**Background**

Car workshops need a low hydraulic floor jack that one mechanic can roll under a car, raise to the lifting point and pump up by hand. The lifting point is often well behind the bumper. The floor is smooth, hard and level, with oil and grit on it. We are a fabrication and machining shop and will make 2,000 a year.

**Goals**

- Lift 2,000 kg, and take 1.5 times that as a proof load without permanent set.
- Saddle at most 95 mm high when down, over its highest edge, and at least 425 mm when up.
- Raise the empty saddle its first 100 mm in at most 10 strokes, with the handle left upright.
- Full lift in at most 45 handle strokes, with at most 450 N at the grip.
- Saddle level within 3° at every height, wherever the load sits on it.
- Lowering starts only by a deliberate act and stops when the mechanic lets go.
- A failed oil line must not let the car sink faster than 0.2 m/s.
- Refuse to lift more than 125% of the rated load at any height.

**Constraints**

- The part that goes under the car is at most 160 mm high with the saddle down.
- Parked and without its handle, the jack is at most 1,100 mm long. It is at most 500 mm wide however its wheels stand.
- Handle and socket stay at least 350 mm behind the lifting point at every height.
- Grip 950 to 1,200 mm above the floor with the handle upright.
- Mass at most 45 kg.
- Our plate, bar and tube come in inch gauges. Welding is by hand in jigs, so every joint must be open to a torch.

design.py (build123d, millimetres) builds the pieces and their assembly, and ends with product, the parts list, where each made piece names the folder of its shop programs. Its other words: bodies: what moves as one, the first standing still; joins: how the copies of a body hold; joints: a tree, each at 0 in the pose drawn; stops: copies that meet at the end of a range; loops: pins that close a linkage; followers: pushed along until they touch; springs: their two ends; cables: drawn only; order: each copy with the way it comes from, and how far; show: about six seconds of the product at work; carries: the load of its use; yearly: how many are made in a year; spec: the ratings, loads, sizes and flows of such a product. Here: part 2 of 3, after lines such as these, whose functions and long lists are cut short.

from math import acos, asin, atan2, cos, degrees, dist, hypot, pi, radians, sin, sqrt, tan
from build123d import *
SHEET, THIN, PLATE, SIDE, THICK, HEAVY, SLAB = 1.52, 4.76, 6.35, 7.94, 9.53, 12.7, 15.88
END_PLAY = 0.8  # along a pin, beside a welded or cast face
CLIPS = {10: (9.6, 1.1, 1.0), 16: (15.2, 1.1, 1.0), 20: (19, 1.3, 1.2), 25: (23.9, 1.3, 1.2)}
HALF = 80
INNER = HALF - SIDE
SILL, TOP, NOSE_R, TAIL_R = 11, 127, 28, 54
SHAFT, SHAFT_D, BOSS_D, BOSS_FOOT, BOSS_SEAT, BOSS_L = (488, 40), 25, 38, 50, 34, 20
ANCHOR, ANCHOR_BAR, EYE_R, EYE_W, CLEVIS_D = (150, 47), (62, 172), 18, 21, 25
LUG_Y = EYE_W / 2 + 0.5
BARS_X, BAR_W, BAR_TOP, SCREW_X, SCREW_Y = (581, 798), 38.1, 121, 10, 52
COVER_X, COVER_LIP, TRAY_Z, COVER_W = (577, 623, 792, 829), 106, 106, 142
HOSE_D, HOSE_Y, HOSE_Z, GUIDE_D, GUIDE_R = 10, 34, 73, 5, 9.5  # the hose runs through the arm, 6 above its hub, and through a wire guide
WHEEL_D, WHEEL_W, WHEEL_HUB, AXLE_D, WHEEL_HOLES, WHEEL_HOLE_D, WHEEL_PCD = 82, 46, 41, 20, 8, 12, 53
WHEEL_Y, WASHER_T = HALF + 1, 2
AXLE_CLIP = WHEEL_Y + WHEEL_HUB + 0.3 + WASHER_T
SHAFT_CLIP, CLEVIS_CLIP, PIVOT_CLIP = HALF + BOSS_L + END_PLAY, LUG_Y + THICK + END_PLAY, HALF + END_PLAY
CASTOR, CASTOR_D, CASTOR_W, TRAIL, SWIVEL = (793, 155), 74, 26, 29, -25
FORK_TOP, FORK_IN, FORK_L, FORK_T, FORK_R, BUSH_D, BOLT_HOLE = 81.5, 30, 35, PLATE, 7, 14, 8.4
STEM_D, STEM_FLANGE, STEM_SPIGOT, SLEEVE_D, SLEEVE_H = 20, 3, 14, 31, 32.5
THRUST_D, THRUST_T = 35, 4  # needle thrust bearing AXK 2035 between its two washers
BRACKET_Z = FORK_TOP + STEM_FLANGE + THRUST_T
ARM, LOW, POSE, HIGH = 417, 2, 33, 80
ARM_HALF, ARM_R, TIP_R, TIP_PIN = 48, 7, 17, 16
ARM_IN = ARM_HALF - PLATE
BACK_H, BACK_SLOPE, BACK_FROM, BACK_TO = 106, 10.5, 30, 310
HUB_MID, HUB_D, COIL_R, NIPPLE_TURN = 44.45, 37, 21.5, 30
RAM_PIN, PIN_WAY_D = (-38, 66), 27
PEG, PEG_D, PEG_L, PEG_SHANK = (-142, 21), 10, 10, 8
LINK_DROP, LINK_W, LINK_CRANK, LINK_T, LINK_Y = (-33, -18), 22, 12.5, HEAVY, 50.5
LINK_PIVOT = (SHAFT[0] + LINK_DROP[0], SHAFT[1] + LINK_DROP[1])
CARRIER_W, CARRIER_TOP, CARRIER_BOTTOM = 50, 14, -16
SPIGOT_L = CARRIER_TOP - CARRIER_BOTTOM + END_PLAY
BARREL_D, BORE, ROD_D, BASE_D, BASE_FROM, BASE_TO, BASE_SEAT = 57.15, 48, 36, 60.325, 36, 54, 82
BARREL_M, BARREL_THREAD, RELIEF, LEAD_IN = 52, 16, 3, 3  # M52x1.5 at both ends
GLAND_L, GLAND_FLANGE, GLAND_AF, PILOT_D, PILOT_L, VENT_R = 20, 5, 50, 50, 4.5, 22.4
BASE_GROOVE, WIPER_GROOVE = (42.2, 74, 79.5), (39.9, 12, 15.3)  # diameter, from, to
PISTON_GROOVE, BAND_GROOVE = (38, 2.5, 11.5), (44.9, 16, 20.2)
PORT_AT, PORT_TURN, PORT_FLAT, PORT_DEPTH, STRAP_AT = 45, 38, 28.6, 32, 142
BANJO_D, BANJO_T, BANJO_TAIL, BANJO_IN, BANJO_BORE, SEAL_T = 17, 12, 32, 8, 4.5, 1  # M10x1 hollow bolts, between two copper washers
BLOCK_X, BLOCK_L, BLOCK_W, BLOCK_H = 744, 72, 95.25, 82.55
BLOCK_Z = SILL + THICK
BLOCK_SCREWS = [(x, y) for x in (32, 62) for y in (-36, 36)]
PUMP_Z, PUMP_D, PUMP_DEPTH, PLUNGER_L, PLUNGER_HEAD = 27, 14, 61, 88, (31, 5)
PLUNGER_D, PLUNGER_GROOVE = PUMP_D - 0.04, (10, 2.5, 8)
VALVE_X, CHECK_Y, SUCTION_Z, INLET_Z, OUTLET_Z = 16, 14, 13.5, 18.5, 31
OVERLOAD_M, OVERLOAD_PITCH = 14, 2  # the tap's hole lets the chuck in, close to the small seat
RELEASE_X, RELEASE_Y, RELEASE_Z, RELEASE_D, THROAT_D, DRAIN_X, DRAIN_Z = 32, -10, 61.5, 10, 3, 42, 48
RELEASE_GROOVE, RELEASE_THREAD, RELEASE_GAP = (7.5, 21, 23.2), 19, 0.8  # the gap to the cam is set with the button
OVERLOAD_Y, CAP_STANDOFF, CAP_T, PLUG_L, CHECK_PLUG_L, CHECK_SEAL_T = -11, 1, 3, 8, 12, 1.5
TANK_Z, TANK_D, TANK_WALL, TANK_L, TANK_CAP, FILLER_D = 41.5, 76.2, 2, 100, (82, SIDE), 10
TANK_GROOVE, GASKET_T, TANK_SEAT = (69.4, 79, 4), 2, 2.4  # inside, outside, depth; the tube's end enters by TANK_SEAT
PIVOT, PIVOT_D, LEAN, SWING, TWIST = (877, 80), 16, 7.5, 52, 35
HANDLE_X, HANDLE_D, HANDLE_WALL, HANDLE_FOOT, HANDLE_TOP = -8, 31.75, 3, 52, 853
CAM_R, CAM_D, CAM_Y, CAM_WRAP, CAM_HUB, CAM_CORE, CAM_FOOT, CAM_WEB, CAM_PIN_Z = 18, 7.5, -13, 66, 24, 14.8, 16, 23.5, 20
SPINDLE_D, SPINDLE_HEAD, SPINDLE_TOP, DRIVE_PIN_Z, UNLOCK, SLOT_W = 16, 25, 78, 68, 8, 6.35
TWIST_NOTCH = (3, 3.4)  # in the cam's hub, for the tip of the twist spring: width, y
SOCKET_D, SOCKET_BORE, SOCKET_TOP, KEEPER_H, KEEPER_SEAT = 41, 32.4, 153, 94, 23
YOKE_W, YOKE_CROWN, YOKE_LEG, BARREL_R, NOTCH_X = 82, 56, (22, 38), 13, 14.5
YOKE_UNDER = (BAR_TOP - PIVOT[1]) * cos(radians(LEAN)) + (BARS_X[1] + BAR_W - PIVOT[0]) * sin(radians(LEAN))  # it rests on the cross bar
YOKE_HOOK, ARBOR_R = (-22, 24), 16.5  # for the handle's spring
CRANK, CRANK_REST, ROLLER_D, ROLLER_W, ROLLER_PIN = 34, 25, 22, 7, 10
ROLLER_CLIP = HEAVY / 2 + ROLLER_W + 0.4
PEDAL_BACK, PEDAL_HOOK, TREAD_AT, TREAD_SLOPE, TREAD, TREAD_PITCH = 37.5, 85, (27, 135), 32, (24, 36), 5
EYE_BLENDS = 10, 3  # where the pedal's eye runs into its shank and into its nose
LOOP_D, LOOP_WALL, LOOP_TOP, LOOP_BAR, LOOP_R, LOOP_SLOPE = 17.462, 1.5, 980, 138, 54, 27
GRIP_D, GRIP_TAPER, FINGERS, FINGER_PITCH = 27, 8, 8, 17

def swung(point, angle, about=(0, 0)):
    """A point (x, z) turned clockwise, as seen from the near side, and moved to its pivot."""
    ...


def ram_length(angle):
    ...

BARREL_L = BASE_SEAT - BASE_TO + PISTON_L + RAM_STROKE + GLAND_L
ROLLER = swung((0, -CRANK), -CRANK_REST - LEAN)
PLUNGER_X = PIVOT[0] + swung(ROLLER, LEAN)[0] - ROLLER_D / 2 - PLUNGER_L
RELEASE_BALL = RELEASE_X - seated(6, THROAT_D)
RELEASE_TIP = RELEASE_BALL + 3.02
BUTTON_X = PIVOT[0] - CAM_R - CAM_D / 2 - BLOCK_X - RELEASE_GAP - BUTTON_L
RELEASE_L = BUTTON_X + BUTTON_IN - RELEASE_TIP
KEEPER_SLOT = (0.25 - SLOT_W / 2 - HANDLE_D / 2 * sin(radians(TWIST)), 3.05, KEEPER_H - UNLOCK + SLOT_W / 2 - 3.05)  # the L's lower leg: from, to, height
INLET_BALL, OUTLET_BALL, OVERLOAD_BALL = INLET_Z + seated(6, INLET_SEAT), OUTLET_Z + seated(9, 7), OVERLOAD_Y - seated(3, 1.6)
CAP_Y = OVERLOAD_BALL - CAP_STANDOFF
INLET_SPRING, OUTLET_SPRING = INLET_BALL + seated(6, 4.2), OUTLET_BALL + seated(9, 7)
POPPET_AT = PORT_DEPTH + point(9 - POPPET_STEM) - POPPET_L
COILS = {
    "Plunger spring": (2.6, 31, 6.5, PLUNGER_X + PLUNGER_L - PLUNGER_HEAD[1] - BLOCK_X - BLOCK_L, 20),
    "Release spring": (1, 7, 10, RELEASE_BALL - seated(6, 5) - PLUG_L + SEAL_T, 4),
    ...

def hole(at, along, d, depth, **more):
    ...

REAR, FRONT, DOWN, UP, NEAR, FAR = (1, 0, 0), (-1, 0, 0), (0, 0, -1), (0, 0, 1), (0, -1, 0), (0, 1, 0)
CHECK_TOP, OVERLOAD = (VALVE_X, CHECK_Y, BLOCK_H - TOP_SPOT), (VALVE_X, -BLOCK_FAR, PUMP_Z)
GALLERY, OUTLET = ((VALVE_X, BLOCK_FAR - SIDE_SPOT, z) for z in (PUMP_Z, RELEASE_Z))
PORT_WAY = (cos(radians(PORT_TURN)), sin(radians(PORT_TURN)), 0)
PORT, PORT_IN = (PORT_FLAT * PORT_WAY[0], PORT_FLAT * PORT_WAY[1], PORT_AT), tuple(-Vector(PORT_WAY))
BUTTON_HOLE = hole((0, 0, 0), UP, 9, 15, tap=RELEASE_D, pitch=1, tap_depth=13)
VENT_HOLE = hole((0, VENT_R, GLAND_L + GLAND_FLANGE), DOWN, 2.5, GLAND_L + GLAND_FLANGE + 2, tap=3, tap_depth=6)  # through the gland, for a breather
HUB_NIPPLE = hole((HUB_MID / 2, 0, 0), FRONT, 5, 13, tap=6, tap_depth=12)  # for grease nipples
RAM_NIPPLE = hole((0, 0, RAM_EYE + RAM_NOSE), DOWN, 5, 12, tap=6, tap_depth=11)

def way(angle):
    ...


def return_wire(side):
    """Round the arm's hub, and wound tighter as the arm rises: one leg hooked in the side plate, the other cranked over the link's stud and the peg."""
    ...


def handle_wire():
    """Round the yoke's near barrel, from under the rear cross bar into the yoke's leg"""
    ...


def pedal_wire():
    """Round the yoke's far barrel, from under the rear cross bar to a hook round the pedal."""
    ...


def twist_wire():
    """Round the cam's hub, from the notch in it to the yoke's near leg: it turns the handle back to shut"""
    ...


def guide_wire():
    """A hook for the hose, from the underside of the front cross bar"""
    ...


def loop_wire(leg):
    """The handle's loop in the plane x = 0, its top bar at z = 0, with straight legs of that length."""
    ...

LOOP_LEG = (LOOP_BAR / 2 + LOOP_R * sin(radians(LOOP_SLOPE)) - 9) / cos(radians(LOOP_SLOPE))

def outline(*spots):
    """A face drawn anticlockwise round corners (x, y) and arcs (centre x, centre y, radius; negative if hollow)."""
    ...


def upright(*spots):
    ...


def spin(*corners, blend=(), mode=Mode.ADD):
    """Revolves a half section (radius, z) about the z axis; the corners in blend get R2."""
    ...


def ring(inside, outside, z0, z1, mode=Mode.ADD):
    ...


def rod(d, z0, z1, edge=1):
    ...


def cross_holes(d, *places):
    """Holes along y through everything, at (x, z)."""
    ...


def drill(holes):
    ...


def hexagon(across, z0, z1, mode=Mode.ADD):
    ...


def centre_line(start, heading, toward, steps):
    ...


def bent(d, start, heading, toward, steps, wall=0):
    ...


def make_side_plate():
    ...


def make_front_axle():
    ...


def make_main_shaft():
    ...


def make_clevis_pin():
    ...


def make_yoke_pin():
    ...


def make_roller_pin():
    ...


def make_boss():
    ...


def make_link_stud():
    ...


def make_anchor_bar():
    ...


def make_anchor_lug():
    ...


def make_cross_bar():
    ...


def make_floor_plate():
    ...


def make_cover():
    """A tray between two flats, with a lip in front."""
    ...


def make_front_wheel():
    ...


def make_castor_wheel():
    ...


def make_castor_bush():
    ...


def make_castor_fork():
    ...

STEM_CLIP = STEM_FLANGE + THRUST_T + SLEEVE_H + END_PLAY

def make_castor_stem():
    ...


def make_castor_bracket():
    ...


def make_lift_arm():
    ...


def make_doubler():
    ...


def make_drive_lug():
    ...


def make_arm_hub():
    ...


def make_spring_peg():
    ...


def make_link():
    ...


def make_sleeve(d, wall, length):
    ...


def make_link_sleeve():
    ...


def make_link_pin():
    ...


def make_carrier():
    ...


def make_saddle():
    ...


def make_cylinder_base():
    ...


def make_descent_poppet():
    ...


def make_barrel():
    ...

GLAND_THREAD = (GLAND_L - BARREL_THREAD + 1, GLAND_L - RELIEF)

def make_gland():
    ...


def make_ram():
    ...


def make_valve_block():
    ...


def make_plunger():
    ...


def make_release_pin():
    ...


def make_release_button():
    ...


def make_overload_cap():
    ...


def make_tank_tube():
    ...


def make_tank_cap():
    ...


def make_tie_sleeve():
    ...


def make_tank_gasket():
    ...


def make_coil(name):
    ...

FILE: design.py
# ---------------------------------------------------------------- yoke, pedal and handle
def yoke_casting():
    r = SOCKET_D / 2
    with BuildPart() as p:
        with BuildSketch(Pos(HANDLE_X, 0, YOKE_UNDER)):
            RectangleRounded(YOKE_W, YOKE_W, 7)
        extrude(amount=30)
        with Locations(Pos(HANDLE_X, 0, YOKE_CROWN - 220) * Rot(90, 0, 0)):
            Sphere(220, mode=Mode.INTERSECT)
        fillet(p.faces().filter_by(GeomType.SPHERE)[0].edges(), 5)
        revolve(Pos(HANDLE_X, 0) * upright((0, 45), (r + 8, 45), (r + 8, YOKE_CROWN - 2.5), (r + 6, YOKE_CROWN + 4, -6), (r - 1, SOCKET_TOP - 1, 1), (0, SOCKET_TOP)),
                Axis((HANDLE_X, 0, 0), UP))
        for s in (-1, 1):  # legs and barrels
            extrude(Pos(0, s * YOKE_LEG[0]) * upright((0, 0, 17), (22, YOKE_UNDER + 1), (-36, YOKE_UNDER + 1)), YOKE_LEG[1] - YOKE_LEG[0], (0, s, 0))
            fillet(p.edges(Select.NEW), 2)
            add(Solid.make_cylinder(BARREL_R, INNER - END_PLAY - HEAVY / 2 - 0.5, Plane((0, s * (HEAVY / 2 + 0.5), 0), z_dir=(0, s, 0))))
            fillet(p.edges(Select.NEW), 1.5)
        add(Solid.make_cylinder(ARBOR_R, INNER - END_PLAY - YOKE_LEG[1], Plane((0, -YOKE_LEG[1], 0), z_dir=NEAR)))
        add(Solid.make_cylinder(6, KEEPER_SEAT, Plane((HANDLE_X, 0, KEEPER_H), z_dir=FRONT)))
        with Locations((NOTCH_X, 0, 45)):
            Box(30, HEAVY + 2, 40, align=(Align.MIN, Align.CENTER, Align.CENTER), mode=Mode.SUBTRACT)
        add(Solid.make_cylinder(SOCKET_BORE / 2, SOCKET_TOP, Plane((HANDLE_X, 0, HANDLE_FOOT))), mode=Mode.SUBTRACT)
    return p.part


YOKE_HOLES = [hole((HANDLE_X - KEEPER_SEAT, 0, KEEPER_H), REAR, 5, 13, tap=6, tap_depth=10), hole((YOKE_HOOK[0], -YOKE_LEG[1], YOKE_HOOK[1]), FAR, 5, 12),
              hole((HANDLE_X, 0, HANDLE_FOOT), DOWN, SPINDLE_D - 0.5, HANDLE_FOOT - YOKE_UNDER + 2, ream=SPINDLE_D)]


def make_yoke():
    with BuildPart() as p:
        add(yoke_casting())
        cross_holes(PIVOT_D, (0, 0))
        drill(YOKE_HOLES)
    return p.part


def cam_casting():
    web, ends = CAM_WEB - CAM_FOOT, [at(swung((-CAM_R, 0), a), CAM_Y) for a in (-CAM_WRAP, CAM_WRAP)]
    with BuildPart() as p:
        with Locations((HANDLE_X, 0, CAM_FOOT)):
            Cylinder(CAM_HUB / 2, YOKE_UNDER - 0.4 - CAM_FOOT, align=(Align.CENTER, Align.CENTER, Align.MIN))
        extrude(Pos(HANDLE_X, 0, CAM_FOOT) * outline((0, 0, CAM_HUB / 2), (0, CAM_Y, 5.5), (CAM_HUB / 2, -5), (CAM_HUB / 2, 5)), web, UP)
        add(Solid.make_cylinder(5.5, 2, Plane((HANDLE_X, CAM_Y, CAM_FOOT), z_dir=DOWN)))
        revolve(Plane(ends[0], z_dir=way(90 + CAM_WRAP)) * Face(Wire.make_circle(CAM_D / 2)), Axis.Y, 2 * CAM_WRAP)
        with Locations(*ends):
            Sphere(CAM_D / 2)
        with Locations((HANDLE_X, TWIST_NOTCH[1], CAM_WEB)):
            Box(CAM_HUB, TWIST_NOTCH[0], 20, align=(Align.MAX, Align.CENTER, Align.MIN), mode=Mode.SUBTRACT)
        with Locations((HANDLE_X, 0, CAM_FOOT)):
            Cylinder(CAM_CORE / 2, 60, mode=Mode.SUBTRACT)
    return p.part


CAM_HOLES = [hole((HANDLE_X, 0, YOKE_UNDER), DOWN, SPINDLE_D - 0.5, YOKE_UNDER - CAM_FOOT + 1, ream=SPINDLE_D), hole((HANDLE_X + CAM_HUB / 2, 0, CAM_PIN_Z), FRONT, 4, CAM_HUB + 1)]
SPINDLE_HOLES = [hole((SPINDLE_D / 2, 0, CAM_PIN_Z), FRONT, 4, SPINDLE_D + 1), hole((0, SPINDLE_HEAD / 2, DRIVE_PIN_Z), NEAR, 6, SPINDLE_HEAD + 1)]


def make_release_cam():
    with BuildPart() as p:
        add(cam_casting())
        drill(CAM_HOLES)
    return p.part


def spindle_blank():
    with BuildPart() as p:
        rod(SPINDLE_D - 0.06, CAM_FOOT, HANDLE_FOOT + 1, 0.5)
        spin((0, HANDLE_FOOT), (SPINDLE_HEAD / 2, HANDLE_FOOT), (SPINDLE_HEAD / 2, SPINDLE_TOP - 4), (SPINDLE_HEAD / 2 - 2, SPINDLE_TOP), (0, SPINDLE_TOP))
    return p.part


def make_release_spindle():
    with BuildPart() as p:
        add(spindle_blank())
        drill(SPINDLE_HOLES)
    return p.part


def make_pedal():
    seat = [swung((s, 0), -TREAD_SLOPE, TREAD_AT) for s in (1, -11)]
    with BuildPart() as p:  # its nose, under the pin
        extrude(upright((*ROLLER, 9.5), (18, 5, 20), (61, 52, -30), (PEDAL_BACK - 8, PEDAL_HOOK - 4, 8), (PEDAL_BACK - 25, 108, 25), *seat, (20, 85), (NOTCH_X, 54),
                        (NOTCH_X - EYE_BLENDS[0], 25, -EYE_BLENDS[0]), (0, 0, 15), (5, -17.5, -EYE_BLENDS[1])), HEAVY / 2, both=True)
        cross_holes(PIVOT_D, (0, 0))
        cross_holes(ROLLER_PIN, ROLLER)
    return p.part


def make_tread():
    with BuildPart() as p:
        with BuildSketch():
            RectangleRounded(*TREAD, 2)
        extrude(amount=THIN)
        for slant in (-45, 45):
            with Locations(*[Rot(0, 0, slant) * Pos(0, k * TREAD_PITCH, THIN) * Rot(45, 0, 0) for k in range(-4, 5)]):
                Box(70, sqrt(2), sqrt(2), mode=Mode.SUBTRACT)
    return p.part


def make_roller():
    return make_washer(ROLLER_PIN, ROLLER_D, ROLLER_W)


def make_handle_tube():
    start, end, height = KEEPER_SLOT
    with BuildPart() as p:
        ring(HANDLE_D - 2 * HANDLE_WALL, HANDLE_D, HANDLE_FOOT, HANDLE_TOP)
        with BuildSketch(Plane.YZ):  # an L-slot for the keeper screw: lift, then turn
            with Locations(((start + end) / 2, height)):
                SlotOverall(end - start, SLOT_W)
            with Locations((end - SLOT_W / 2, height + (UNLOCK + 1) / 2)):
                SlotCenterToCenter(UNLOCK + 1, SLOT_W, rotation=90)
        extrude(amount=-HANDLE_D, mode=Mode.SUBTRACT)
        with BuildSketch(Plane.XZ):  # an open slot for the spindle's pin
            with Locations((0, HANDLE_FOOT)):
                SlotCenterToCenter(2 * (DRIVE_PIN_Z + 1 - HANDLE_FOOT), SLOT_W, rotation=90)
        extrude(amount=HANDLE_D, mode=Mode.SUBTRACT)
    return p.part


def make_handle_cap():
    r = HANDLE_D / 2
    with BuildPart() as p:
        spin((0, -4), (r - HANDLE_WALL - 0.2, -4), (r - HANDLE_WALL - 0.2, 0), (r, 0), (r - 4, 1.5, 4), (0, 6.5))
    return p.part


def make_handle_loop():
    with BuildPart() as p:
        add(bent(*loop_wire(LOOP_LEG), wall=LOOP_WALL))
        with Locations((0, 0, -150)):
            Cylinder(HANDLE_D / 2, 80, mode=Mode.SUBTRACT)
    return p.part


def grip_outside():
    with BuildPart() as p:
        add(bent(GRIP_D, *loop_wire(1)[1:]))
        for end in p.faces().filter_by(GeomType.PLANE):
            add(Solid.make_cone(GRIP_D / 2, LOOP_D / 2 + 1.2, GRIP_TAPER, Plane(end.center(), x_dir=REAR, z_dir=end.normal_at())))
        with Locations(*[Pos(0, (k - (FINGERS - 1) / 2) * FINGER_PITCH, -GRIP_D / 2 - 14) * Rot(0, 90, 0) for k in range(FINGERS)]):
            Cylinder(16, GRIP_D, mode=Mode.SUBTRACT)
    return p.part


def make_grip():
    with BuildPart() as p:
        add(grip_outside())
        add(bent(*loop_wire(2 * GRIP_TAPER)), mode=Mode.SUBTRACT)
    return p.part


# ---------------------------------------------------------------- bought parts
def make_washer(inside, outside, t):
    with BuildPart() as p:
        ring(inside, outside, 0, t)
    return p.part


def make_circlip(d):
    groove, _, t = CLIPS[d]
    with BuildPart() as p:
        with BuildSketch():
            with Locations((0.03 * d, 0)):
                Circle(groove / 2 + 0.09 * d + 0.6)
            with Locations(*[(-groove / 2 - 1.6, s * 2.6) for s in (-1, 1)]):
                Circle(2.1)
                Circle(0.8, mode=Mode.SUBTRACT)
            Circle(groove / 2, mode=Mode.SUBTRACT)
            Rectangle(d, 1.4, align=(Align.MAX, Align.CENTER), mode=Mode.SUBTRACT)
        extrude(amount=t)
    return p.part


def make_snap_ring(d):
    groove, _, t = CLIPS[d]
    with BuildPart() as p:  # a circlip without its lugs
        ring(groove, 1.15 * d + 1, 0, t)
        Box(d, 0.4, 3 * t, align=(Align.MAX, Align.CENTER, Align.CENTER), mode=Mode.SUBTRACT)
    return p.part

def make_screw(kind, d, length, head, high, key):
    with BuildPart() as p:
        spin((0, -length), (d / 2 - 0.6, -length), (d / 2, 0.6 - length), (d / 2, 0), (0, 0))
        if kind == "hexagon":
            hexagon(key, 0, high)
            return p.part
        top = {"button": [(head / 2, 0.4), (0.42 * head, 0.5 * high), (0.22 * head, high)], "cap": [(head / 2, high - 0.6), (head / 2 - 0.6, high)]}
        if kind == "countersunk":
            spin((0, -head / 2), (head / 2, 0), (0, 0))
        elif kind in top:
            spin((0, 0), (head / 2, 0), *top[kind], (0, high))
        hexagon(key, high - 0.45 * d * (length > d) - 3.5 * (length <= d), high, Mode.SUBTRACT)
    return p.part


def make_lock_nut():
    with BuildPart() as p:
        hexagon(13, 0, 6.8)
        spin((0, 6.8), (6.1, 6.8), (5.2, 9.2), (0, 9.2))
        Cylinder(4, 20, mode=Mode.SUBTRACT)
    return p.part


def make_nut(d, key, high):
    with BuildPart() as p:
        hexagon(key, 0, high)
        Cylinder(d / 2, 3 * high, mode=Mode.SUBTRACT)
    return p.part


def make_dowel():
    with BuildPart() as p:
        rod(TIP_PIN, 0, 35, 1.6)
    return p.part


def make_hose_eye():
    """A banjo on z = 0, its crimped tail toward +x."""
    with BuildPart() as p:
        ring(0, BANJO_D, 0, BANJO_T)
        add(Solid.make_cylinder(5.5, BANJO_TAIL, Plane((0, 0, BANJO_T / 2), z_dir=REAR)))
        ring(0, 10.1, 0, BANJO_T, mode=Mode.SUBTRACT)
        ring(0, 13, 3.5, BANJO_T - 3.5, mode=Mode.SUBTRACT)
        drill([hole((BANJO_TAIL, 0, BANJO_T / 2), FRONT, 4, BANJO_TAIL)])
    return p.part


BANJO_L = BANJO_T + 2 * SEAL_T + BANJO_IN


def make_banjo_bolt():
    with BuildPart() as p:
        add(make_screw("hexagon", 10, BANJO_L, 0, 5.5, 14))
        drill([hole((0, 0, -BANJO_L), UP, BANJO_BORE, BANJO_L - 5), hole((6, 0, -SEAL_T - BANJO_T / 2), FRONT, 3, 12)])
    return p.part

def make_hose_strap():
    """Round the barrel and the hose, which lies toward +x."""
    loop = lambda grow: outline((0, 0, BARREL_D / 2 + grow), ((BARREL_D + HOSE_D) / 2, 0, HOSE_D / 2 + grow))
    with BuildPart() as p:
        extrude(loop(1.2) - loop(0), 2.4, both=True)
    return p.part


def make_cup(inside, outside, high):
    """A U-cup on z = 0, its lips toward -z and flared as they are before fitting."""
    a, b, w = inside / 2, outside / 2, (outside - inside) / 2
    with BuildPart() as p:
        spin((a, 0), (a, -0.4 * high), (a - 0.08 * w, -0.85 * high), (a + 0.1 * w, -high), (a + 0.3 * w, -high), ((a + b) / 2, -0.5 * high),
             (b - 0.3 * w, -high), (b - 0.1 * w, -high), (b + 0.08 * w, -0.85 * high), (b, -0.4 * high), (b, 0))
    return p.part


def make_split_ring(inside, outside, t):
    with BuildPart() as p:
        ring(inside, outside, 0, t)
        Box(outside, 0.1, 3 * t, align=(Align.MAX, Align.CENTER, Align.CENTER), mode=Mode.SUBTRACT)
    return p.part


def make_nipple():
    with BuildPart() as p:  # the flush, funnel type
        ring(0, 6, -5.5, 0)
        hexagon(7, 0, 3)
        spin((0, 1), (2.6, 3), (0, 3), mode=Mode.SUBTRACT)
    return p.part


def make_filler_plug():
    with BuildPart() as p:
        spin((0.5, -5), (5, -5), (5.8, -2.6), (5.2, -2.4), (5.2, 0), (8, 0), (7, 2.5), (0.5, 2.5))
    return p.part


# ---------------------------------------------------------------- places
def at(place, y=0):
    return place[0], y, place[1]


def outward(place, y):
    """On an axis across the jack, with z pointing away from the middle."""
    return Pos(at(place, y)) * Rot(-90 if y > 0 else 90, 0, 0)


def along(origin, direction):
    return Location(Plane(origin, z_dir=direction))


def where(frame, *spot):
    return tuple((frame * Pos(*spot)).position)


SIDES = (-1, 1)
TIP, RAM_END = swung((-ARM, 0), POSE, SHAFT), swung(RAM_PIN, POSE, SHAFT)
LINK_END = swung((-ARM, 0), POSE, LINK_PIVOT)
RAM_SLOPE = degrees(atan2(RAM_END[1] - ANCHOR[1], RAM_END[0] - ANCHOR[0]))
RAM_OUT = ram_length(POSE) - ram_length(LOW)
ON_ARM, ON_TIP = Pos(at(SHAFT)) * Rot(0, POSE, 0), Pos(at(TIP))
ON_CYLINDER = Pos(at(ANCHOR)) * Rot(0, 90 - RAM_SLOPE, 0)
ON_RAM, ON_GLAND = ON_CYLINDER * Pos(0, 0, BASE_SEAT + RAM_OUT), ON_CYLINDER * Pos(0, 0, BASE_TO + BARREL_L - GLAND_L)
ON_PORT = ON_CYLINDER * Location(Plane(PORT, x_dir=UP, z_dir=PORT_WAY))
ON_BLOCK = Pos(BLOCK_X, 0, BLOCK_Z)
ON_OUTLET = ON_BLOCK * Location(Plane(OUTLET, x_dir=FRONT, z_dir=FAR))
ON_PORTS, ON_POPPET = (ON_PORT, ON_OUTLET), ON_CYLINDER * along(PORT, PORT_IN) * Pos(0, 0, POPPET_AT)
ON_STRAP = ON_CYLINDER * Pos(0, 0, STRAP_AT) * Rot(0, 0, PORT_TURN)
ON_HUB = ON_ARM * Rot(0, -NIPPLE_TURN, 0) * Rot(90, 0, 0)
ON_CHECK, ON_GALLERY = ON_BLOCK * Pos(CHECK_TOP), ON_BLOCK * along(GALLERY, FAR)
ON_RELEASE_PLUG = ON_BLOCK * along((0, RELEASE_Y, RELEASE_Z), FRONT)
ON_TANK = ON_BLOCK * Location(Plane((TANK_SEAT, 0, TANK_Z), x_dir=UP, z_dir=FRONT))
ON_CAP = ON_TANK * Pos(0, 0, TANK_L - TANK_SEAT)
ON_PLUNGER = along((PLUNGER_X, 0, BLOCK_Z + PUMP_Z), REAR)
ON_RELEASE = ON_BLOCK * along((RELEASE_TIP, RELEASE_Y, RELEASE_Z), REAR)
ON_BUTTON = ON_BLOCK * along((BUTTON_X, RELEASE_Y, RELEASE_Z), REAR)
ON_OVERLOAD = ON_BLOCK * along((VALVE_X, CAP_Y, PUMP_Z), NEAR)
ON_LOCK = ON_BLOCK * along(OVERLOAD, NEAR)
ON_YOKE = Pos(at(PIVOT)) * Rot(0, LEAN, 0)
ON_HANDLE = ON_YOKE * Pos(HANDLE_X, 0)
ON_CASTORS = [Pos(CASTOR[0], s * CASTOR[1]) * Rot(0, 0, SWIVEL) for s in SIDES]
CASTOR_AXLE, FRONT_AXLE = (-TRAIL, CASTOR_D / 2), (0, WHEEL_D / 2)
ACROSS, GUIDE = Rot(90, 0, 0), (BARS_X[0] + BAR_W / 2, HOSE_Y + 2)
ON_COILS = {
    "Plunger spring": ON_BLOCK * along((BLOCK_L, 0, PUMP_Z), REAR),
    "Release spring": ON_BLOCK * along((PLUG_L - SEAL_T, RELEASE_Y, RELEASE_Z), REAR),
    "Overload spring": ON_OVERLOAD * Pos(0, 0, CAP_T),
    "Inlet spring": ON_BLOCK * Pos(VALVE_X, CHECK_Y, INLET_SPRING),
    "Outlet spring": ON_BLOCK * Pos(VALVE_X, CHECK_Y, OUTLET_SPRING),
    "Descent spring": ON_POPPET * Pos(0, 0, BANJO_IN - POPPET_AT),
}

if __name__ == "__main__":
    side_plate, boss, link_stud, anchor_lug, cross_bar = make_side_plate(), make_boss(), make_link_stud(), make_anchor_lug(), make_cross_bar()
    bracket, fork, stem, bush, castor_wheel = make_castor_bracket(), make_castor_fork(), make_castor_stem(), make_castor_bush(), make_castor_wheel()
    front_wheel, doubler, drive_lug, peg, link = make_front_wheel(), make_doubler(), make_drive_lug(), make_spring_peg(), make_link()
    clevis_pin, gasket, roller, dowel = make_clevis_pin(), make_tank_gasket(), make_roller(), make_dowel()
    hose_eye, banjo_bolt, port_seal, nipple = make_hose_eye(), make_banjo_bolt(), make_washer(10, 14, SEAL_T), make_nipple()
    clip = {d: make_snap_ring(d) for d in CLIPS} | {AXLE_D: make_circlip(AXLE_D)}
    washer, thrust_bearing, lock_nut = make_washer(20.2, 28, WASHER_T), make_washer(STEM_D, THRUST_D, THRUST_T), make_lock_nut()
    cover_screw, block_screw = make_screw("button", 5, 10, 9.5, 2.75, 3), make_screw("countersunk", 8, 25, 17.9, 0, 5)
    castor_bolt, ball = make_screw("hexagon", 8, 55, 15, 5.3, 13), Sphere(3)
    assembly = Compound(children=[
        *[Pos(0, s * (HALF - SIDE / 2)) * side_plate for s in SIDES],  # Side plate
        Pos(at(FRONT_AXLE)) * ACROSS * make_front_axle(),  # Front axle-1
        Pos(ANCHOR_BAR[0], 0, SILL) * make_anchor_bar(),  # Anchor bar-1
        *[Pos(at(ANCHOR, s * (LUG_Y + THICK / 2))) * anchor_lug for s in SIDES],  # Anchor lug
        Pos(BLOCK_X, 0, SILL) * make_floor_plate(),  # Floor plate-1
        *[Pos(x, 0, BAR_TOP) * cross_bar for x in BARS_X],  # Cross bar
        Pos(*GUIDE, BAR_TOP - THICK) * bent(*guide_wire()),  # Hose guide-1
        *[outward(SHAFT, s * HALF) * boss for s in SIDES],  # Boss
        *[along(at(LINK_PIVOT, s * INNER), (0, -s, 0)) * link_stud for s in SIDES],  # Link stud
        *[Pos(CASTOR[0], s * CASTOR[1], BRACKET_Z) * Rot(0, 0, 90 + 90 * s) * bracket for s in SIDES],  # Castor bracket
        Pos(COVER_X[0], 0, BAR_TOP) * make_cover(),  # Cover-1
        *[Pos(x + SCREW_X, s * SCREW_Y, BAR_TOP + SHEET) * cover_screw for x in BARS_X for s in SIDES],  # Cover screw
        *[outward(FRONT_AXLE, s * WHEEL_Y) * front_wheel for s in SIDES],  # Front wheel
        *[outward(FRONT_AXLE, s * (AXLE_CLIP - WASHER_T)) * washer for s in SIDES],  # Wheel washer
        *[outward(FRONT_AXLE, s * AXLE_CLIP) * Rot(0, 0, -30 * s) * clip[AXLE_D] for s in SIDES],  # Wheel clip
        *[c * fork for c in ON_CASTORS],  # Castor fork
        *[c * Pos(0, 0, FORK_TOP) * stem for c in ON_CASTORS],  # Castor stem
        *[c * Pos(0, 0, BRACKET_Z - THRUST_T) * thrust_bearing for c in ON_CASTORS],  # Thrust bearing
        *[c * Pos(0, 0, FORK_TOP + STEM_CLIP) * clip[STEM_D] for c in ON_CASTORS],  # Stem clip
        *[c * Pos(at(CASTOR_AXLE)) * ACROSS * castor_wheel for c in ON_CASTORS],  # Castor wheel
        *[c * Pos(at(CASTOR_AXLE)) * ACROSS * bush for c in ON_CASTORS],  # Castor bush
        *[c * outward(CASTOR_AXLE, -FORK_IN / 2 - FORK_T) * castor_bolt for c in ON_CASTORS],  # Castor bolt
        *[c * outward(CASTOR_AXLE, FORK_IN / 2 + FORK_T) * lock_nut for c in ON_CASTORS],  # Castor nut
        ON_ARM * make_lift_arm(),  # Lift arm-1
        ON_HUB * make_arm_hub(),  # Arm hub-1
        *[place * nipple for place in (ON_HUB * along(HUB_NIPPLE["at"], REAR), ON_RAM * Pos(RAM_NIPPLE["at"]))],  # Grease nipple
        *[ON_ARM * Pos(0, s * (LUG_Y + THICK / 2)) * drive_lug for s in SIDES],  # Drive lug
        *[ON_ARM * Pos(0, s * (ARM_IN - PLATE / 2)) * doubler for s in SIDES],  # Doubler
        *[ON_ARM * outward(PEG, s * ARM_HALF) * peg for s in SIDES],  # Spring peg
        Pos(at(SHAFT)) * bent(*return_wire(-1)),  # Near return spring-1
        Pos(at(SHAFT)) * bent(*return_wire(1)),  # Far return spring-1
        along(at(SHAFT), FAR) * make_main_shaft(),  # Main shaft-1
        *[outward(SHAFT, s * SHAFT_CLIP) * clip[SHAFT_D] for s in SIDES],  # Shaft clip
        *[Pos(at(LINK_PIVOT, s * (LINK_Y + LINK_T / 2))) * Rot(0, POSE, 0) * link for s in SIDES],  # Link
        Pos(at(LINK_END)) * ACROSS * make_link_pin(),  # Link pin-1
        along(at(LINK_END, -LINK_Y), FAR) * make_link_sleeve(),  # Link sleeve-1
        ON_TIP * make_carrier(),  # Carrier-1
        *[outward(TIP, s * (ARM_HALF - 35)) * dowel for s in SIDES],  # Carrier pin
        ON_TIP * Pos(0, 0, CARRIER_TOP) * make_saddle(),  # Saddle-1
        ON_TIP * along((0, 0, CARRIER_TOP - SPIGOT_L), DOWN) * make_washer(9, 28, 3),  # Saddle washer-1
        ON_TIP * along((0, 0, CARRIER_TOP - SPIGOT_L - 3), DOWN) * make_screw("button", 8, 12, 14, 4.4, 5),  # Saddle screw-1
        ON_CYLINDER * make_cylinder_base(),  # Cylinder base-1
        ON_CYLINDER * Pos(0, 0, BASE_GROOVE[1] + 3.3) * Torus(22.75, 1.75),  # Base seal-1
        ON_CYLINDER * Pos(0, 0, BASE_GROOVE[1]) * make_split_ring(BASE_GROOVE[0], BORE, 1.4),  # Base back-up ring-1
        ON_CYLINDER * Pos(0, 0, BASE_TO) * make_barrel(),  # Barrel-1
        ON_GLAND * make_gland(),  # Gland-1
        ON_GLAND * Pos(0, 0, sum(WIPER_GROOVE[1:]) / 2) * Torus(19, 1.2),  # Wiper ring-1
        ON_GLAND * Pos(VENT_HOLE["at"]) * make_screw("cap", 3, 4, 5.5, 4, 2),  # Vent filter-1
        ON_RAM * make_ram(),  # Ram-1
        ON_RAM * Pos(0, 0, PISTON_GROOVE[2] - 1.5) * make_cup(PISTON_GROOVE[0], BORE, 7),  # Piston seal-1
        ON_RAM * Pos(0, 0, PISTON_GROOVE[2] - 1.5) * make_split_ring(PISTON_GROOVE[0], BORE, 1.5),  # Piston back-up ring-1
        ON_RAM * Pos(0, 0, BAND_GROOVE[1] + 0.1) * make_split_ring(BAND_GROOVE[0], BORE - 0.06, 4),  # Guide band-1
        *[Pos(at(pin)) * ACROSS * clevis_pin for pin in (ANCHOR, RAM_END)],  # Clevis pin
        *[outward(pin, s * CLEVIS_CLIP) * clip[CLEVIS_D] for pin in (ANCHOR, RAM_END) for s in SIDES],  # Clevis clip
        ON_POPPET * make_descent_poppet(),  # Descent poppet-1
        ON_COILS["Descent spring"] * make_coil("Descent spring"),  # Descent spring-1
        *[port * Pos(0, 0, SEAL_T) * hose_eye for port in ON_PORTS],  # Hose eye
        *[port * Pos(0, 0, BANJO_T + 2 * SEAL_T) * banjo_bolt for port in ON_PORTS],  # Banjo bolt
        *[place * port_seal for place in (*[port * Pos(0, 0, z) for port in ON_PORTS for z in (0, SEAL_T + BANJO_T)], ON_RELEASE_PLUG)],  # Port seal
        ON_STRAP * make_hose_strap(),  # Hose strap-1
        ON_BLOCK * make_valve_block(),  # Valve block-1
        *[along((BLOCK_X + x, y, SILL + 0.05), DOWN) * block_screw for x, y in BLOCK_SCREWS],  # Block screw
        ON_BLOCK * Pos(VALVE_X, CHECK_Y, INLET_BALL) * ball,  # Inlet ball-1
        ON_COILS["Inlet spring"] * make_coil("Inlet spring"),  # Inlet spring-1
        ON_BLOCK * Pos(VALVE_X, CHECK_Y, OUTLET_BALL) * Sphere(4.5),  # Outlet ball-1
        ON_COILS["Outlet spring"] * make_coil("Outlet spring"),  # Outlet spring-1
        ON_CHECK * make_washer(12, 16, CHECK_SEAL_T),  # Check seal-1
        ON_CHECK * Pos(0, 0, CHECK_SEAL_T) * make_screw("cap", 12, CHECK_PLUG_L, 17, 3, 6),  # Check plug-1
        ON_GALLERY * make_washer(8, 12, SEAL_T),  # Gallery seal-1
        ON_GALLERY * Pos(0, 0, SEAL_T) * make_screw("cap", 8, PLUG_L, 12, 3, 4),  # Gallery plug-1
        ON_BLOCK * Pos(DRAIN_X, RELEASE_Y, BLOCK_H) * make_screw("plug", 8, PLUG_L, 0, 0, 4),  # Drain plug-1
        ON_BLOCK * Pos(RELEASE_BALL, RELEASE_Y, RELEASE_Z) * ball,  # Release ball-1
        ON_COILS["Release spring"] * make_coil("Release spring"),  # Release spring-1
        ON_RELEASE_PLUG * Pos(0, 0, SEAL_T) * make_screw("cap", 10, PLUG_L, 14, 3, 5),  # Release plug-1
        ON_RELEASE * make_release_pin(),  # Release pin-1
        ON_RELEASE * Pos(0, 0, sum(RELEASE_GROOVE[1:]) / 2) * Torus(4.5, 0.75),  # Release seal-1
        ON_BUTTON * Pos(0, 0, -5) * make_nut(RELEASE_D, 16, 5),  # Release nut-1
        ON_BUTTON * make_release_button(),  # Release button-1
        ON_BLOCK * Pos(VALVE_X, OVERLOAD_BALL, PUMP_Z) * Sphere(1.5),  # Overload ball-1
        ON_OVERLOAD * make_overload_cap(),  # Overload cap-1
        ON_COILS["Overload spring"] * make_coil("Overload spring"),  # Overload spring-1
        ON_OVERLOAD * Pos(0, 0, CAP_T + COILS["Overload spring"][3] + 25) * make_screw("plug", OVERLOAD_M, 25, 0, 0, 6),  # Overload screw-1
        ON_LOCK * make_nut(OVERLOAD_M, 22, 11),  # Overload nut-1
        ON_PLUNGER * make_plunger(),  # Plunger-1

        ON_PLUNGER * Pos(0, 0, PLUNGER_GROOVE[2] - 1.2) * make_cup(PLUNGER_GROOVE[0], PUMP_D, 4),  # Plunger seal-1
        ON_PLUNGER * Pos(0, 0, PLUNGER_GROOVE[2] - 1.2) * make_split_ring(PLUNGER_GROOVE[0], PUMP_D, 1.2),  # Plunger back-up ring-1
        ON_COILS["Plunger spring"] * make_coil("Plunger spring"),  # Plunger spring-1
        ON_TANK * make_tank_tube(),  # Tank tube-1
        *[ON_TANK * Pos(0, 0, z) * gasket for z in (TANK_SEAT - TANK_GROOVE[2], TANK_L - TANK_SEAT + TANK_GROOVE[2] - GASKET_T)],  # Tank gasket
        ON_TANK * Pos(0, 0, TANK_SEAT) * make_tie_sleeve(),  # Tie sleeve-1
        ON_CAP * make_tank_cap(),  # Tank cap-1
        ON_CAP * Pos(0, 0, TANK_CAP[1]) * make_washer(8, 14, 1),  # Tie seal-1
        ON_CAP * Pos(0, 0, TANK_CAP[1] + 1) * make_screw("cap", 8, 120, 13, 8, 6),  # Tie bolt-1
        ON_TANK * along((TANK_D / 2, 0, TANK_L / 2), REAR) * make_filler_plug(),  # Filler plug-1
        ON_YOKE * make_yoke(),  # Yoke-1
        ON_YOKE * ACROSS * make_yoke_pin(),  # Yoke pin-1
        *[outward(PIVOT, s * PIVOT_CLIP) * clip[PIVOT_D] for s in SIDES],  # Yoke clip
        Pos(at(PIVOT)) * bent(*handle_wire()),  # Handle spring-1
        ON_YOKE * make_pedal(),  # Pedal-1

        ON_YOKE * Pos(at(TREAD_AT)) * Rot(0, -TREAD_SLOPE, 0) * make_tread(),  # Tread-1
        ON_YOKE * bent(*pedal_wire()),  # Pedal spring-1
        ON_YOKE * Pos(at(ROLLER)) * ACROSS * make_roller_pin(),  # Roller pin-1
        *[ON_YOKE * outward(ROLLER, s * (HEAVY / 2 + 0.2)) * roller for s in SIDES],  # Roller
        *[ON_YOKE * outward(ROLLER, s * ROLLER_CLIP) * clip[ROLLER_PIN] for s in SIDES],  # Roller clip
        ON_YOKE * make_release_cam(),  # Release cam-1
        ON_HANDLE * make_release_spindle(),  # Release spindle-1
        ON_HANDLE * along((CAM_HUB / 2, 0, CAM_PIN_Z), FRONT) * make_sleeve(4, 0.8, CAM_HUB),  # Cam pin-1
        ON_HANDLE * along((0, SPINDLE_HEAD / 2, DRIVE_PIN_Z), NEAR) * make_sleeve(6, 1.2, 28),  # Drive pin-1
        ON_HANDLE * bent(*twist_wire()),  # Twist spring-1
        ON_HANDLE * make_handle_tube(),  # Handle tube-1
        ON_HANDLE * Pos(0, 0, HANDLE_TOP) * make_handle_cap(),  # Handle cap-1
        ON_HANDLE * Pos(0, 0, LOOP_TOP) * make_handle_loop(),  # Handle loop-1
        ON_HANDLE * Pos(0, 0, LOOP_TOP) * make_grip(),  # Grip-1
        ON_HANDLE * along((-KEEPER_SEAT, 0, KEEPER_H), FRONT) * make_screw("button", 6, 12, 10.5, 3.3, 4),  # Keeper screw-1
    ])

# ---------------------------------------------------------------- product
S355, FREE, CAST, WIRE = "structural steel S355", "free-cutting steel 11SMnPb30", "cast steel", "spring steel"  # the pressed arm and castor forks are of the cold-forming grade S355MC
CRMO = "alloy steel 42CrMo4"  # bar and tube come quenched and tempered, yield 750
STRONG = "wear steel 450 HB"
WELDABLE = "case-hardening steel 16MnCr5"  # ordered to a certified yield of 470
RATED_BAR = 655  # with 2 t on the lowered saddle: 620, and the friction of greased pins and of the seal
GREEN, BLACK, ZINC, DARK = "#2d6a60 paint", "#1d1e21 paint", "zinc steel", "blackened steel"
MADE = [
    (S355, GREEN, "Side plate, Floor plate, Cross bar, Hose guide, Boss, Castor fork, Castor stem"),
    (S355, BLACK, "Lift arm, Doubler, Spring peg, Pedal, Tread, Handle tube, Handle cap, Handle loop"),
    (S355, DARK, "Link pin, Link sleeve, Tank tube, Tank cap, Tie sleeve"), (STRONG, GREEN, "Anchor bar, Anchor lug"), (STRONG, BLACK, "Drive lug, Link"),
    (WELDABLE, GREEN, "Front axle, Link stud"), (WELDABLE, BLACK, "Arm hub"), (CRMO, BLACK, "Cylinder base, Barrel, Saddle"), (CRMO, "chrome", "Ram"),
    (CRMO, ZINC, "Main shaft, Clevis pin, Yoke pin, Roller pin"), (CRMO, DARK, "Plunger, Release pin, Release button, Roller"),
    (FREE, ZINC, "Castor bush, Release spindle"), (FREE, DARK, "Overload cap, Descent poppet"), ("ductile iron", DARK, "Valve block, Gland"),
    (CAST, GREEN, "Castor bracket"), (CAST, BLACK, "Carrier, Yoke"), (CAST, DARK, "Release cam"), ("cast iron", "#38312f paint", "Front wheel"),
    ("cast iron", BLACK, "Castor wheel"), ("steel DC01", BLACK, "Cover"), ("rubber NBR", "black rubber", "Tank gasket, Grip"),
    (WIRE, DARK, "Near return spring, Far return spring, Handle spring, Twist spring, " + ", ".join(COILS)), (WIRE, ZINC, "Pedal spring"),
]


def thread(d, pitch, z0, z1, male=True):
    return {"threads": [{"male": male, "d": d, "pitch": pitch, "from": [0, 0, z0], "to": [0, 0, z1]}]}


def circlip(d):
    return {"bought": f"circlip DIN 471 {d}x{CLIPS[d][2]}", "material": WIRE, "finish": DARK, "flexible": True}


def plug(d, pitch, length=PLUG_L, kind="collar plug DIN 908"):
    return {"bought": f"{kind} M{d}x{pitch}", "material": "steel", "finish": ZINC, **thread(d, pitch, 0, -length)}


def copper_seal(size):
    return {"bought": f"sealing washer DIN 7603 {size}", "material": "copper", "finish": "copper"}


def split_ring(name):
    return {"bought": f"split {name}", "material": "acetal (POM)", "finish": "white plastic", "flexible": True}


pieces = {name: {"folder": name.lower().replace(" ", "_"), "material": material, "finish": finish} for material, finish, names in MADE for name in names.split(", ")}
for name in ("Near return spring", "Far return spring", "Pedal spring"):
    pieces[name]["flexible"] = True
pieces["Link pin"]["set"] = True
pieces["Gland"] |= thread(BARREL_M, 1.5, *GLAND_THREAD)
pieces["Cylinder base"] |= thread(BARREL_M, 1.5, BASE_TO + BARREL_THREAD - 1, BASE_TO + RELIEF)
pieces["Barrel"]["threads"] = [thread(BARREL_M, 1.5, *run, False)["threads"][0] for run in ((0, BARREL_THREAD), (BARREL_L, BARREL_L - BARREL_THREAD))]
pieces["Release pin"] |= thread(RELEASE_D, 1, RELEASE_L, RELEASE_L - RELEASE_THREAD)
pieces["Release button"] |= thread(RELEASE_D, 1, 0, BUTTON_HOLE["tap_depth"], False)
pieces |= {  # base, gland and the keeper, saddle, block and cover screws go in with thread lock, the drain plug with sealant; all pins are greased
    "Cover screw": {"bought": "ISO7380 M5x10", "finish": ZINC}, "Keeper screw": {"bought": "ISO7380 M6x12", "finish": ZINC},
    "Saddle screw": {"bought": "ISO7380 M8x12"}, "Block screw": {"bought": "ISO10642 M8x25"}, "Tie bolt": {"bought": "ISO4762 M8x120"},
    "Castor bolt": {"bought": "ISO4017 M8x55", "finish": ZINC}, "Castor nut": {"bought": "ISO7040 M8", "finish": ZINC},
    "Overload nut": {"bought": f"sealing nut M{OVERLOAD_M} with polyamide ring", "material": "steel", "finish": ZINC, **thread(OVERLOAD_M, OVERLOAD_PITCH, 0, 11, False)},
    "Overload screw": {"bought": f"ISO4026 M{OVERLOAD_M}x25"}, "Release nut": {"bought": "ISO4035 M10x1", "finish": ZINC}, "Carrier pin": {"bought": "ISO2338 16x35", "finish": DARK},
    "Inlet ball": {"bought": "BALL 6"}, "Outlet ball": {"bought": "BALL 9"}, "Release ball": {"bought": "BALL 6"}, "Overload ball": {"bought": "BALL 3"},
    "Wiper ring": {"bought": "ORING 35.6x2.4", "material": "rubber NBR"}, "Base seal": {"bought": "ORING 42x3.5", "material": "rubber NBR"},
    "Release seal": {"bought": "ORING 7.5x1.5", "material": "rubber NBR"},
    "Piston seal": {"bought": "polyurethane U-cup 38x48x7, 700 bar with its back-up ring", "material": "TPU", "finish": "blue plastic"},
    "Plunger seal": {"bought": "polyurethane U-cup 10x14x4, 700 bar with its back-up ring", "material": "TPU", "finish": "blue plastic"},
    "Piston back-up ring": split_ring("back-up ring 38x48x1.5"), "Plunger back-up ring": split_ring("back-up ring 10x14x1.2"),
    "Base back-up ring": split_ring("back-up ring 42.2x48x1.4"), "Guide band": split_ring("guide band ISO 10766 48x44.9x4"),
    "Vent filter": {"bought": "sintered breather plug M3", "material": "sintered bronze", "finish": "bronze", **thread(3, 0.5, 0, -4)},
    "Wheel washer": {"bought": "support washer DIN 988 20x28x2", "material": "steel", "finish": DARK},
    "Thrust bearing": {"bought": "needle thrust bearing AXK 2035 with two washers AS 2035", "material": "steel", "finish": DARK},
    "Grease nipple": {"bought": "grease nipple DIN 3405 A M6", "material": "steel", "finish": ZINC, **thread(6, 1, 0, -5.5)},
    **{name: {"bought": f"spring pin ISO 8752 {size}", "material": WIRE, "finish": DARK} for name, size in (("Cam pin", "4x24"), ("Drive pin", "6x28"))},
    "Saddle washer": {"bought": "washer DIN 440 9x28x3", "material": "steel", "finish": ZINC},
    "Tie seal": copper_seal("8x14x1"), "Port seal": copper_seal("10x14x1"), "Check seal": copper_seal("12x16x1.5"), "Gallery seal": copper_seal("8x12x1"),
    "Filler plug": {"bought": "vented oil filler plug 10", "material": "rubber NBR", "finish": "black rubber"},
    "Hose eye": {"bought": "banjo 10 of a made-up DN 4 hose, 700 bar working, 1750 bar burst", "material": "steel", "finish": ZINC},
    "Banjo bolt": {"bought": "banjo bolt M10x1x22, 10.9", "material": "steel", "finish": ZINC, **thread(10, 1, BANJO_IN + 2 - BANJO_L, -BANJO_L)},
    "Hose strap": {"bought": "cable tie 4.8x250", "material": "PA6", "finish": "black plastic", "flexible": True},
    "Check plug": plug(12, 1.5, CHECK_PLUG_L), "Release plug": plug(10, 1), "Gallery plug": plug(8, 1), "Drain plug": plug(8, 1, kind="taper plug DIN 906"),
    "Wheel clip": circlip(AXLE_D), "Stem clip": circlip(STEM_D), "Shaft clip": circlip(SHAFT_D), "Clevis clip": circlip(CLEVIS_D),
    "Yoke clip": circlip(PIVOT_D), "Roller clip": circlip(ROLLER_PIN),
}


def one(*names):
    return [f"{name}-1" for name in names]


def two(*names):
    return [f"{name}-{k}" for name in names for k in (1, 2)]


def joint(name, kind, on, moves, place, axis, **more):
    return {"name": name, "type": kind, "on": on, "moves": moves, "at": place, "axis": tuple(axis), **more}


def put(copies, origin=None, travel=0, **more):
    copies = [c if c[-1].isdigit() or c[0] == "@" else c + "-1" for c in copies.split(", ")]
    return {"put": copies, **({"from": tuple(origin), "travel": travel} if origin else {}), **more}


def both(name, travel, inward=1, first=1):
    """The near copy from the near side, the far one from the far side."""
    return [put(f"{name}-{first + k}", (0, s * inward, 0), travel) for k, s in enumerate(SIDES)]


def group(name, *steps):
    return {"group": name, "steps": list(steps)}


def coil(name, start, end):
    return {"copy": f"{name}-1", "from": [start, where(ON_COILS[name], 0, 0, 0)], "to": [end, where(ON_COILS[name], 0, 0, COILS[name][3])]}


def torsion(name, frame, wire, start, end):
    line = centre_line(*wire[1:])
    return {"copy": f"{name}-1", "from": [start, where(frame, line @ 0)], "to": [end, where(frame, line @ 1)]}


def banjo_steps(k, out):
    return [put(f"Port seal-{2 * k - 1}", out, 20), put(f"Hose eye-{k}", out, 20), put(f"Port seal-{2 * k}", out, 20), put(f"Banjo bolt-{k}", out, 25)]


def castor_steps(k):
    axle = Vector(FAR).rotate(Axis.Z, SWIVEL)
    return [group(f"wheel {k}", put(f"Castor wheel-{k}"), put(f"Castor bush-{k}", axle, 40)),
            group(f"castor {k}", put(f"Castor fork-{k}"), put(f"Castor stem-{k}", UP, 20), put(f"@wheel {k}", DOWN, 70), put(f"Castor bolt-{k}", -axle, 60),
                  put(f"Castor nut-{k}", axle, 20), put(f"Thrust bearing-{k}", UP, 50)),
            put(f"@castor {k}", DOWN, 60), put(f"Stem clip-{k}", UP, 10)]


PORT_OUT = Vector(where(ON_PORT, 0, 0, 1)) - ON_PORT.position
AHEAD, HANDLE_UP, UNDER_ARM, AXLE_WAY = Vector(way(RAM_SLOPE)), Vector(way(90 - LEAN)), Vector(way(270 + BACK_SLOPE - POSE)), Vector(FAR).rotate(Axis.Z, SWIVEL)
product = {
    "name": "Long-chassis hydraulic trolley jack, 2 t",
    "yearly": 2000,
    "pieces": pieces,
    "bodies": {  # the circlipped pins, the rollers and the washers are free to turn, and springs flex, but all are listed with what carries them
        "frame": two("Side plate"),
        "arm": one("Lift arm", "Arm hub", "Grease nipple") + two("Drive lug", "Doubler", "Spring peg") + ["Clevis pin-2", "Clevis clip-3", "Clevis clip-4"],
        "links": two("Link") + one("Link pin", "Link sleeve"),
        "carrier": one("Carrier") + two("Carrier pin"),
        "saddle": one("Saddle", "Saddle washer", "Saddle screw"),
        "cylinder": one("Cylinder base", "Base seal", "Base back-up ring", "Barrel", "Gland", "Wiper ring", "Vent filter", "Descent spring", "Hose eye", "Banjo bolt", "Hose strap") + two("Port seal"),
        "poppet": one("Descent poppet"),
        "ram": one("Ram", "Piston seal", "Piston back-up ring", "Guide band") + ["Grease nipple-2"],
        "yoke": one("Yoke", "Keeper screw", "Twist spring"),
        "pedal": one("Pedal", "Tread", "Roller pin", "Pedal spring") + two("Roller", "Roller clip"),
        "spindle": one("Release spindle", "Release cam", "Cam pin", "Drive pin"),
        "handle": one("Handle tube", "Handle cap", "Handle loop", "Grip"),
        "plunger": one("Plunger", "Plunger seal", "Plunger back-up ring", "Plunger spring"),
        "release pin": one("Release pin", "Release seal", "Release nut", "Release button"), "release ball": one("Release ball"),
        "inlet ball": one("Inlet ball"), "outlet ball": one("Outlet ball"), "overload valve": one("Overload ball", "Overload cap"),
        **{f"castor {k}": [f"{name}-{k}" for name in ("Castor fork", "Castor stem", "Castor bush", "Castor bolt", "Castor nut", "Stem clip", "Thrust bearing")] for k in (1, 2)},
        **{f"{name.lower()} {k}": [f"{name}-{k}"] for name in ("Front wheel", "Castor wheel") for k in (1, 2)},
    },
    "joins": [  # MIG fillet welds (on the cross bars from below, on the link studs round the collar; the anchor bar has a seam below and a 6 mm fillet on top, 5 along its wings); the beads are left off
        *[[copy, plate, "weld"] for copy in one("Front axle", "Anchor bar", "Floor plate") + two("Cross bar") for plate in two("Side plate")],
        *[[f"{a}-{k}", f"{b}-{k}", "weld"] for k in (1, 2) for a, b in (("Boss", "Side plate"), ("Link stud", "Side plate"), ("Castor bracket", "Side plate"), ("Castor stem", "Castor fork"))],
        *[[stud, "Anchor bar-1", "weld"] for stud in two("Link stud")],  # the bevel is filled to the wing's full section, flush toward the link
        *[[lug, f"{root}-1", "weld"] for name, root in (("Anchor lug", "Anchor bar"), ("Drive lug", "Arm hub")) for lug in two(name)],
        *[[copy, "Lift arm-1", "weld"] for copy in one("Arm hub") + two("Drive lug", "Doubler", "Spring peg")],
        *[[*one(a, b), "weld"] for a, b in (("Hose guide", "Cross bar"), ("Tread", "Pedal"), ("Handle cap", "Handle tube"), ("Handle loop", "Handle tube"))],
        *[["Link pin-1", link, "stake"] for link in two("Link")], *[[pin, "Carrier-1", "press"] for pin in two("Carrier pin")],
        *[[clip, f"{pin}-1", "snap"] for name, pin in (("Wheel", "Front axle"), ("Shaft", "Main shaft"), ("Yoke", "Yoke pin"), ("Roller", "Roller pin")) for clip in two(f"{name} clip")],
        *[[f"Stem clip-{k}", f"Castor stem-{k}", "snap"] for k in (1, 2)], *[[f"Clevis clip-{2 * k - n}", f"Clevis pin-{k}", "snap"] for k in (1, 2) for n in (0, 1)],
        ["Grip-1", "Handle loop-1", "overmould"], ["Hose strap-1", "Barrel-1", "tie"], ["Piston seal-1", "Ram-1", "snap"],
        *[[*one(a, b), "press"] for a, b in (("Filler plug", "Tank tube"), ("Cam pin", "Release cam"), ("Cam pin", "Release spindle"), ("Drive pin", "Release spindle"))],
    ],
